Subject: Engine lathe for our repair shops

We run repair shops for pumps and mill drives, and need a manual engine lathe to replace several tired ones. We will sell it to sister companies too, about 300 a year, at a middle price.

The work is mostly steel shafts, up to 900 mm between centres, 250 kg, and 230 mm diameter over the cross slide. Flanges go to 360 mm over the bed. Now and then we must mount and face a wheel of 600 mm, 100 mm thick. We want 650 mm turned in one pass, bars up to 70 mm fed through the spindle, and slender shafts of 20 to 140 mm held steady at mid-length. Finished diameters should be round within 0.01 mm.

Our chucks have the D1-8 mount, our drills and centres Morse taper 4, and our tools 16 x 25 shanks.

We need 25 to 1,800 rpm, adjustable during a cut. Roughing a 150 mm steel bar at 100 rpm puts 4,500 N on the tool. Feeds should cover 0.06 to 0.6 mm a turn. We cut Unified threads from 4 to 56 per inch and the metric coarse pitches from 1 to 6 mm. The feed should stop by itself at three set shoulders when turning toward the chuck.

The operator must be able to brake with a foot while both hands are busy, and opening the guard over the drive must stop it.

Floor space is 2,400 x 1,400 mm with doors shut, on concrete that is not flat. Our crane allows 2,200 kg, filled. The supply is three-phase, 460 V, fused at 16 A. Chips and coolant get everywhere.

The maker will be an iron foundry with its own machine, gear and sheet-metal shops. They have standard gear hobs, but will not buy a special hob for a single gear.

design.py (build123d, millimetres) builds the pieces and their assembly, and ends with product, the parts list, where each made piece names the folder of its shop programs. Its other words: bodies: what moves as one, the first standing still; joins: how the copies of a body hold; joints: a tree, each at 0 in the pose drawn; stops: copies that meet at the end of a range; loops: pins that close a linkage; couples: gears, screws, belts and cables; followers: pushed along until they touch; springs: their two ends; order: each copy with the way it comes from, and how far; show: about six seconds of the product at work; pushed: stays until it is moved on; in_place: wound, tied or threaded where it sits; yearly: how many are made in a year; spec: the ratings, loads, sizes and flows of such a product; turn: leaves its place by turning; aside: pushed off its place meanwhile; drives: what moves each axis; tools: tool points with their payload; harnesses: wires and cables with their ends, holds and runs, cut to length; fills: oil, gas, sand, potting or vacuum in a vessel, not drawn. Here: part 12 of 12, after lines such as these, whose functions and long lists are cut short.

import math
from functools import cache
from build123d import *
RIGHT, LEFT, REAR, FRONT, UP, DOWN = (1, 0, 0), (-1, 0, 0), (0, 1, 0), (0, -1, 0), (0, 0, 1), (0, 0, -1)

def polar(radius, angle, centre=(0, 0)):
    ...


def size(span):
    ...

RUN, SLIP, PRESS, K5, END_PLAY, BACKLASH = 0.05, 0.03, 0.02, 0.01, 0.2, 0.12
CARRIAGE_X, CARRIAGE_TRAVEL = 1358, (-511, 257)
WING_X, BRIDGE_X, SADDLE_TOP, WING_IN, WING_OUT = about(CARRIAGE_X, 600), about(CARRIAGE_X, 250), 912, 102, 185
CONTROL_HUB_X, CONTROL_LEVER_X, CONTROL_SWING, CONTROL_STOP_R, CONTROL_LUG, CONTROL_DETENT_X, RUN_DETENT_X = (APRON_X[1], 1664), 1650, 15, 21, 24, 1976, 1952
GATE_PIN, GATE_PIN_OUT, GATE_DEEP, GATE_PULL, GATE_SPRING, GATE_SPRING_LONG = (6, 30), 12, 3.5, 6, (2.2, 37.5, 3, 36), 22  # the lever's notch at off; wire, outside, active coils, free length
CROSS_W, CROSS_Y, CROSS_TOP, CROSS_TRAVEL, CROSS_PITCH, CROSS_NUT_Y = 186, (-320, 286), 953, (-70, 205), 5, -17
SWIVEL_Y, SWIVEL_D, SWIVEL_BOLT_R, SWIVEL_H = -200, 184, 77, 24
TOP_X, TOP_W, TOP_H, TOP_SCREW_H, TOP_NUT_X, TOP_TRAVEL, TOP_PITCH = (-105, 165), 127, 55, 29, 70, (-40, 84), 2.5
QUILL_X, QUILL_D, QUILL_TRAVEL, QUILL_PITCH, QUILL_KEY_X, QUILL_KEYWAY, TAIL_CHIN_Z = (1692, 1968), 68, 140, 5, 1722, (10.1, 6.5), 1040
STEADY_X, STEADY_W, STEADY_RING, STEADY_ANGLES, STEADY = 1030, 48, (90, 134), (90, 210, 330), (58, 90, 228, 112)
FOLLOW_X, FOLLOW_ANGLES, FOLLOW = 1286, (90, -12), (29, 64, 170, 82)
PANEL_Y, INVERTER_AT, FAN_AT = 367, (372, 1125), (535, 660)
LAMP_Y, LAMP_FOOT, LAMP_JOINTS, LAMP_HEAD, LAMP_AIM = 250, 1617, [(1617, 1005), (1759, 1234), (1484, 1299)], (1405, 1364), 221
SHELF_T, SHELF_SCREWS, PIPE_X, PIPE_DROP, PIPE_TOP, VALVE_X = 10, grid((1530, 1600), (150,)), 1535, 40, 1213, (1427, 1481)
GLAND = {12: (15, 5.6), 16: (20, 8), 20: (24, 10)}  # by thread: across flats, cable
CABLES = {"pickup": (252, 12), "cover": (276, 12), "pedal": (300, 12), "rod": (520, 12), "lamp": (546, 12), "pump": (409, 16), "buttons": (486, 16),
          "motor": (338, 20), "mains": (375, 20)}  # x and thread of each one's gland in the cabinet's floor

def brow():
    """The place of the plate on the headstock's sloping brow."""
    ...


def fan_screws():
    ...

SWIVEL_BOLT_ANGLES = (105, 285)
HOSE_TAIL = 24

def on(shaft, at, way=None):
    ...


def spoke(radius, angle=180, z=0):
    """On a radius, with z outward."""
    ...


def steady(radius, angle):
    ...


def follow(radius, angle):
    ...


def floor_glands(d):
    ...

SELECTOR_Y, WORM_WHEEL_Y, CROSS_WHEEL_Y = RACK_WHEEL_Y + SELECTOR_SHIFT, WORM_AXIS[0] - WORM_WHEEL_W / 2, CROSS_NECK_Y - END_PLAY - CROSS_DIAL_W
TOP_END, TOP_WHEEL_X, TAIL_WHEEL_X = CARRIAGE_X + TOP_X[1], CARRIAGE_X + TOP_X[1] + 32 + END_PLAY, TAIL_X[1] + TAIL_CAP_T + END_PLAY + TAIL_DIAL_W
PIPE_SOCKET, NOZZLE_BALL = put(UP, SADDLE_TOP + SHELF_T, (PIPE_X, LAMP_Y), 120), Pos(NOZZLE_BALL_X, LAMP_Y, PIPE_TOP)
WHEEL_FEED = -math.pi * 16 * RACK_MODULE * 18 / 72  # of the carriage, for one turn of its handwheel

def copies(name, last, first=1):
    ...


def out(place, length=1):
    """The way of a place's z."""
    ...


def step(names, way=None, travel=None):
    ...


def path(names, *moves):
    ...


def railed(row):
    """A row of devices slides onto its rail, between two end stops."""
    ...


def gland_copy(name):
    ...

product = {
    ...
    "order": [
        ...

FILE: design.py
        # Cross slide, compound and toolpost
        {"group": "cross nut", "steps": [step(["Cross nut-1"]), step(["Set screw M6x16-8"], REAR, 18)]}, step(["@cross nut"], UP, 60), step(["Cross screw-1"], FRONT, 560),
        {"group": "cross slide", "steps": [
            step(["Cross slide-1"]), step(copies("Oiler", 9, 6), UP, 8),
            {"put": ["Swivel nut-2"], "from": DOWN, "travel": 70, "turn": {"at": [CARRIAGE_X, SWIVEL_Y, CROSS_TOP], "axis": UP, "angle": 450 - SWIVEL_BOLT_ANGLES[1]}},
            {"put": ["Swivel nut-1"], "from": DOWN, "travel": 70, "turn": {"at": [CARRIAGE_X, SWIVEL_Y, CROSS_TOP], "axis": UP, "angle": 90 - SWIVEL_BOLT_ANGLES[0]}},
        ]},
        step(["@cross slide"], REAR, 600), step(["Cross gib-1"], FRONT, 600), step(["Gib screw-1"], FRONT, 45), step(["Gib screw-2"], REAR, 45), step(copies("Cap screw M8x25", 2), UP, 27),
        step(["Thrust bearing race-1", "Thrust bearing washer-1"], FRONT, 180), step(["Cross bracket-1"], FRONT, 180), step(copies("Cap screw M8x35", 5, 4), FRONT, 42),
        step(["Thrust bearing race-2", "Thrust bearing washer-2"], FRONT, 90), step(["Hub ring-9"], FRONT, 60), step(["Cross dial-1"], FRONT, 80),
        step(["Key 5x5x20-2"], out(on("cross screw", CROSS_WHEEL_Y - 16) * spoke(0, 0)), 8), step(["Cross wheel-1"], FRONT, 50), step(["Nut M12-2"], FRONT, 15),
        step(["Wheel handle-2"], FRONT, 20),
        {"group": "compound", "steps": [
            step(["Swivel-1"]), step(["Compound nut-1"], UP, 20), step(["Compound-1"], LEFT, 280), step(["Compound gib-1"], RIGHT, 280), step(["Gib screw-3"], RIGHT, 45),
            step(["Gib screw-4"], LEFT, 45), step(["Compound screw-1"], RIGHT, 200), step(["Compound bracket-1"], RIGHT, 65), step(copies("Cap screw M6x16", 18, 17), RIGHT, 18),
            step(["Compound dial-1"], RIGHT, 55), step(["Hub ring-10"], RIGHT, 35), step(["Key 4x4x16-1"], out(on("compound screw", TOP_END + 42) * spoke(0, 0)), 8), step(["Compound wheel-1"], RIGHT, 35),
            step(["Nut M12-3"], RIGHT, 15), step(copies("Small handle", 2), RIGHT, 14), step(["Cap screw M8x35-6"], FRONT, 37),
        ]},
        step(["@compound"], UP, 30), step(copies("Cap screw M8x25", 4, 3), UP, 27), step(["Post nut-1"], FRONT, 110), step(["Post ring-1"], UP, 10), step(["Toolpost-1"], UP, 50),
        step(["Post screw-1"], UP, 56), step(["Tommy bar-1"], out(Rot(0, 72, 0)), 50),
        # Rests
        {"group": "follow rest", "steps": [
            step(["Follow rest-1"]), step(["Follow screw-1"], (0, *polar(-1, FOLLOW_ANGLES[0])), 135), step(["Follow finger-1"], (0, *polar(-1, FOLLOW_ANGLES[0])), 72),
            step(["Finger knob-1"], (0, *polar(1, FOLLOW_ANGLES[0])), 26), step(["Set screw M6x6-11"], out(follow(FOLLOW[2] + END_PLAY, FOLLOW_ANGLES[0]) * spoke(11, 0, 6)), 10),
            step(["Thumb screw-1"], LEFT, 18), step(["Follow screw-2"], (0, *polar(-1, FOLLOW_ANGLES[1])), 135), step(["Follow finger-2"], (0, *polar(-1, FOLLOW_ANGLES[1])), 72),
            step(["Finger knob-2"], (0, *polar(1, FOLLOW_ANGLES[1])), 26), step(["Set screw M6x6-12"], out(follow(FOLLOW[2] + END_PLAY, FOLLOW_ANGLES[1]) * spoke(11, 0, 6)), 10),
            step(["Thumb screw-2"], LEFT, 18),
        ]},
        step(["@follow rest"], UP, 100), step(copies("Bolt M10x45", 4, 3), UP, 47),
        {"group": "steady", "steps": [
            step(["Steady base-1"]), step(["Steady screw-1"], (0, *polar(-1, STEADY_ANGLES[1])), 165), step(["Steady finger-1"], (0, *polar(-1, STEADY_ANGLES[1])), 105),
            step(["Finger knob-3"], (0, *polar(1, STEADY_ANGLES[1])), 26), step(["Set screw M6x6-13"], out(steady(STEADY[2] + END_PLAY, STEADY_ANGLES[1]) * spoke(11, 0, 6)), 10),
            step(["Thumb screw-3"], RIGHT, 18), step(["Steady screw-2"], (0, *polar(-1, STEADY_ANGLES[2])), 165), step(["Steady finger-2"], (0, *polar(-1, STEADY_ANGLES[2])), 105),
            step(["Finger knob-4"], (0, *polar(1, STEADY_ANGLES[2])), 26), step(["Set screw M6x6-14"], out(steady(STEADY[2] + END_PLAY, STEADY_ANGLES[2]) * spoke(11, 0, 6)), 10),
            step(["Thumb screw-4"], RIGHT, 18), step(["Steady top-1"], UP, 30), step(["Pin 12x45-2"], RIGHT, 50), step(["Steady screw-3"], (0, *polar(-1, STEADY_ANGLES[0])), 165),
            step(["Steady finger-3"], (0, *polar(-1, STEADY_ANGLES[0])), 105), step(["Finger knob-5"], (0, *polar(1, STEADY_ANGLES[0])), 26),
            step(["Set screw M6x6-15"], out(steady(STEADY[2] + END_PLAY, STEADY_ANGLES[0]) * spoke(11, 0, 6)), 10), step(["Thumb screw-5"], RIGHT, 18), step(["Clamp knob-1"], UP, 45),
        ]},
        step(["@steady"], UP, 100), path(["Nut M16-15"], (0, 0, 24), (50, 0, 0)),
        # Tailstock
        {"group": "tailstock", "steps": [
            step(["Tailstock-1"]), step(["Stop pin-9"], REAR, 12), step(["Draw bolt-1"], DOWN, 130),
            {"put": ["Clamp eccentric-1"], "from": REAR, "travel": 100, "aside": {"Draw bolt-1": [0, 0, 1.1]}}, step(["Clamp lever-1"], out(on("tailstock clamp", 0) * spoke(0, -90)), 25),
            step(["Tailstock sole-1"], DOWN, 160), step(copies("Set over screw", 2), FRONT, 42), step(["Set over screw-3", "Set over screw-4"], REAR, 42), step(["Clamp plate-2"], DOWN, 40),
            step(["Self locking nut-2"], DOWN, 20), step(["Tail wiper-1", "Flat wiper-3"], LEFT, 60), step(copies("Button screw M4x12", 34, 31), LEFT, 60),
            step(["Tail wiper-2", "Flat wiper-4"], RIGHT, 18), step(copies("Button screw M4x12", 38, 35), RIGHT, 18),
            {"group": "quill", "steps": [
                step(["Quill-1"]), step(["Quill nut-1"], RIGHT, 50),
            ]},
            step(["@quill"], LEFT, 280), step(["Quill key-1"], DOWN, 22), step(copies("Cap screw M5x16", 2), DOWN, 14), step(["Quill screw-1"], RIGHT, 200), step(["Thrust bearing race-3", "Thrust bearing washer-3"], RIGHT, 90),
            step(["Tailstock cap-1"], RIGHT, 90), step(copies("Cap screw M5x16", 6, 3), RIGHT, 18), step(["Hub ring-11"], RIGHT, 60), step(["Quill dial-1"], RIGHT, 70),
            step(["Key 5x5x20-3"], out(on("quill screw", TAIL_WHEEL_X + 16) * spoke(0, 0)), 8), step(["Handwheel-2"], RIGHT, 50), step(["Nut M12-4"], RIGHT, 15),
            step(["Wheel handle-3"], RIGHT, 20), step(["Quill pad-1"], REAR, 30), step(["Quill lock-1"], REAR, 22), step(["Oiler-10"], UP, 8),
        ]},
        step(["@tailstock"], RIGHT, 340), step(["Cap screw M8x25-5"], UP, 27),
        # Cabinet
        {"group": "cabinet", "steps": [
            step(["Cabinet-1"]), step(["Cabinet floor-1"], DOWN, 10), step(["Cabinet end-1"], UP, 10), step(["Door frame-1"], REAR, 10), step(["Door collar-1"], REAR, 25),
            step(["Door collar-2"], REAR, 25), step(["Earth stud-1"], RIGHT, 30), step(["Earth stud-2"], DOWN, 10),
            step(copies("Standoff", 4), FRONT, 14), step(["Fascia-1"], FRONT, 10), step(["Display window-1"], FRONT, 10),
            *[path(some, (0, 40, 0), (0, 0, -30), (0, 270, 0)) for some in (["Display board-1"], copies("Board screw", 4))], step([gland_copy(name) for name in CABLES], DOWN, 10),
            step([nut for d in GLAND for nut in copies(f"Gland nut M{d}", len(floor_glands(d)))], UP, 10),
        ]},
        step(["@cabinet"], REAR, 100), step(copies("Panel spacer", 4), REAR, 300), step(["Mounting plate-1"], REAR, 280), step(copies("Bolt M10x45", 8, 5), REAR, 47),
        step(["Inverter housing-1"], REAR, 280), step(copies("Plate screw", 10, 7), REAR, 10), step(["Braking resistor-1"], REAR, 280),
        step(["Plate screw-11", "Plate screw-12"], REAR, 10),
        {"group": "switchgear", "steps": [
            step(["Rail-1"]), *railed(0),
        ]},
        step(["@switchgear"], REAR, 280),
        {"group": "terminals", "steps": [
            step(["Rail-2"]), *railed(1), *railed(2), *railed(3),
        ]},
        step(["@terminals"], REAR, 280), step(copies("Plate screw", 16, 13), REAR, 10), path(["Isolator body-1"], (30, 0, 0), (0, 200, 0)),
        step(["Isolator plate-1", "Isolator knob-1"], LEFT, 20), step(copies("Button screw M4x12", 12, 9), LEFT, 14),
        step(copies("Duct", 2), REAR, 280), step(copies("Plate screw", 20, 17), REAR, 70), step(["Washer M6-1"], RIGHT, 30), step(["Nut M6-3"], RIGHT, 30),
        path(["Fan frame-1", "Fan rotor-1", "Fan leads-1"], (40, 0, 0), (0, 200, 0)), step(["Filter grille-1"], LEFT, 15),
        *[path([screw], (13, 0, 0), (0, 0, math.copysign(14, z - FAN_AT[1])), (60, 0, 0), (0, 200, 0)) for screw, (_, z) in zip(copies("Button screw M4x12", 42, 39), fan_screws())],
        step(["Washer M6-2"], DOWN, 14), step(["Nut M6-4"], DOWN, 14), step(copies("Duct lid", 2), REAR, 220),
        # Guards, covers and plates
        {"group": "splash guard", "steps": [
            step(["Splash guard-1"]), step(["Guard left end-1"], LEFT, 10), step(["Guard right end-1"], RIGHT, 10),
        ]},
        path(["@splash guard"], (0, 0, 65), (0, 400, 0)), path(copies("Cap screw M8x25", 8, 6), (0, -45, 0), (0, 0, 30), (1500, 0, 0)),
        path(copies("Cap screw M6x16", 20, 19), (150, 0, 0), (0, -200, 0), (0, 0, 400)), path(copies("Nut M6", 2), (-30, 0, 0), (0, 200, 0)),
        {"group": "cabinet door", "steps": [
            step(["Cabinet door-1"]), step(["Earth stud-3"], FRONT, 10), step(["Door hinge pin-1", "Door hinge socket-1"], LEFT, 20), step(["Door hinge pin-2", "Door hinge socket-2"], LEFT, 20),
            step(["Lock barrel-1"], REAR, 20), step(["Panel nut-6"], FRONT, 20), step(["Lock tongue-1"], FRONT, 30), step(["Washer M6-3"], FRONT, 14), step(["Nut M6-5"], FRONT, 14),
            step(["Door seal-1"], FRONT, 30), *[step([f"Filter grille-{k}"], REAR, 15) for k in (2, 3)], step(copies("Plate screw", 40, 33), FRONT, 10),
        ]},
        path(["@cabinet door"], (-10, 0, 0), (0, 80, 0)), step(["Guard switch-1", "Guard key-1"], UP, 40), step(["Limit switch screw-3", "Limit switch screw-4"], UP, 42),
        step(["Latch pillar-1"], LEFT, 20),
        {"group": "end cover", "steps": [
            step(["End cover-1"]), step(["End cover plate-1"], LEFT, 10), step(["Cover hinge pin-1", "Cover hinge socket-1"], REAR, 20),
            step(["Cover hinge pin-2", "Cover hinge socket-2"], REAR, 20), step(["Chart plate-1"], FRONT, 10), step(["Warning plate-1"], FRONT, 10),
        ]},
        step(["@end cover"], LEFT, 200), step(copies("Cap screw M6x16", 24, 21), REAR, 18), step(copies("Plate screw", 42, 41), LEFT, 10), step(["Clamp knob-2"], LEFT, 45), step(["Motor cover-1"], LEFT, 10),
        step(copies("Cover screw", 10, 7), LEFT, 14), step(["Pump cover-1"], REAR, 10), step(copies("Cover screw", 14, 11), REAR, 14), step(["Name plate-1"], FRONT, 10),
        step(copies("Plate screw", 24, 21), FRONT, 10), step(["Serial plate-1"], FRONT, 10), step(copies("Plate screw", 28, 25), FRONT, 10), step(["Brow plate-1"], out(brow()), 5),
        step(copies("Plate screw", 32, 29), out(brow()), 10),
        step(["Set screw M6x6-20", *copies("Set screw M6x6", 25, 24)], FRONT, 8), step(copies("Set screw M6x6", 23, 21), RIGHT, 8),
        # Lamp and coolant pipe
        {"group": "lamp shelf", "steps": [
            step(["Lamp shelf-1"]), step(["Pipe socket-1"], UP, 10), step(["Coolant pipe-1"], UP, 85), step(["Thumb screw-6"], out(PIPE_SOCKET * spoke(0, 0)), 14), step(["Hose tail-1"], DOWN, 12),
        ]},
        step(["@lamp shelf"], UP, 50), step(copies("Bolt M10x25", 6, 5), UP, 27), path(["Coolant valve-1", "Valve lever-1", "Nozzle-1"], (-15, 0, 0), (0, 60, 0), (0, 0, 150)),
        step(["Lamp foot-1", "Lamp turret-1", "Lamp lower arm-1", "Lamp upper arm-1", "Lamp head-1", "Lamp frame-1", "Lamp glass-1"], UP, 20), step(copies("Cap screw M5x16", 10, 7), UP, 18),
    ],
    "show": [
        {"move": {"carriage lock": 30, "quill lock": 60, "control hub.slide": GATE_DEEP + 1}, "seconds": 0.3},
        {"move": {"control hub.turn": CONTROL_SWING}, "seconds": 0.3},
        {"move": {"spindle": 180, "compound screw": 80 * 360 / TOP_PITCH, "quill screw": -100 * 360 / QUILL_PITCH}, "seconds": 1.5, "steady": True},
        {"move": {"spindle": 360, "cross screw": -140 * 360 / CROSS_PITCH}, "seconds": 1.5, "steady": True},
        {"move": {"spindle": 540, "carriage wheel": -110 * 360 / WHEEL_FEED}, "seconds": 1.5, "steady": True},
        {"move": {"spindle": 720, "cross screw": 0, "carriage wheel": 200 * 360 / WHEEL_FEED, "quill screw": 0}, "seconds": 1.5, "steady": True},
    ],
    "spec": {
        "size": [2170, 1240, 1450],
        "grams": 1820000,  # an estimate for this bed length, with oil and coolant
        "volts": 460,
        "watts": 5700,
        "flows": [{"of": "water", "bar": 0.5, "in": [PIPE_X, LAMP_Y, SADDLE_TOP - PIPE_DROP - HOSE_TAIL + 2], "out": [VALVE_X[0] - 232, LAMP_Y, PIPE_TOP - 47], "bore": 6}],
        "mates": [["Spindle-1", "D1-8 nose"], ["Quill-1", "MT4 socket"]],
        "work": [{"drive": "cross screw", "by": "arm", "out": "cross slide", "travel": size(CROSS_TRAVEL), "newtons": 3000},
                 {"drive": "compound screw", "by": "hand", "out": "compound", "travel": size(TOP_TRAVEL), "newtons": 1000},
                 {"drive": "quill screw", "by": "arm", "out": "quill", "travel": QUILL_TRAVEL, "newtons": 3000}],
        "loads": [{"on": "Toolpost-1", "newtons": 5000, "way": DOWN}, {"on": "Quill-1", "newtons": 1500, "way": DOWN}, {"joint": "spindle", "newton_metres": 390}],
    },
}
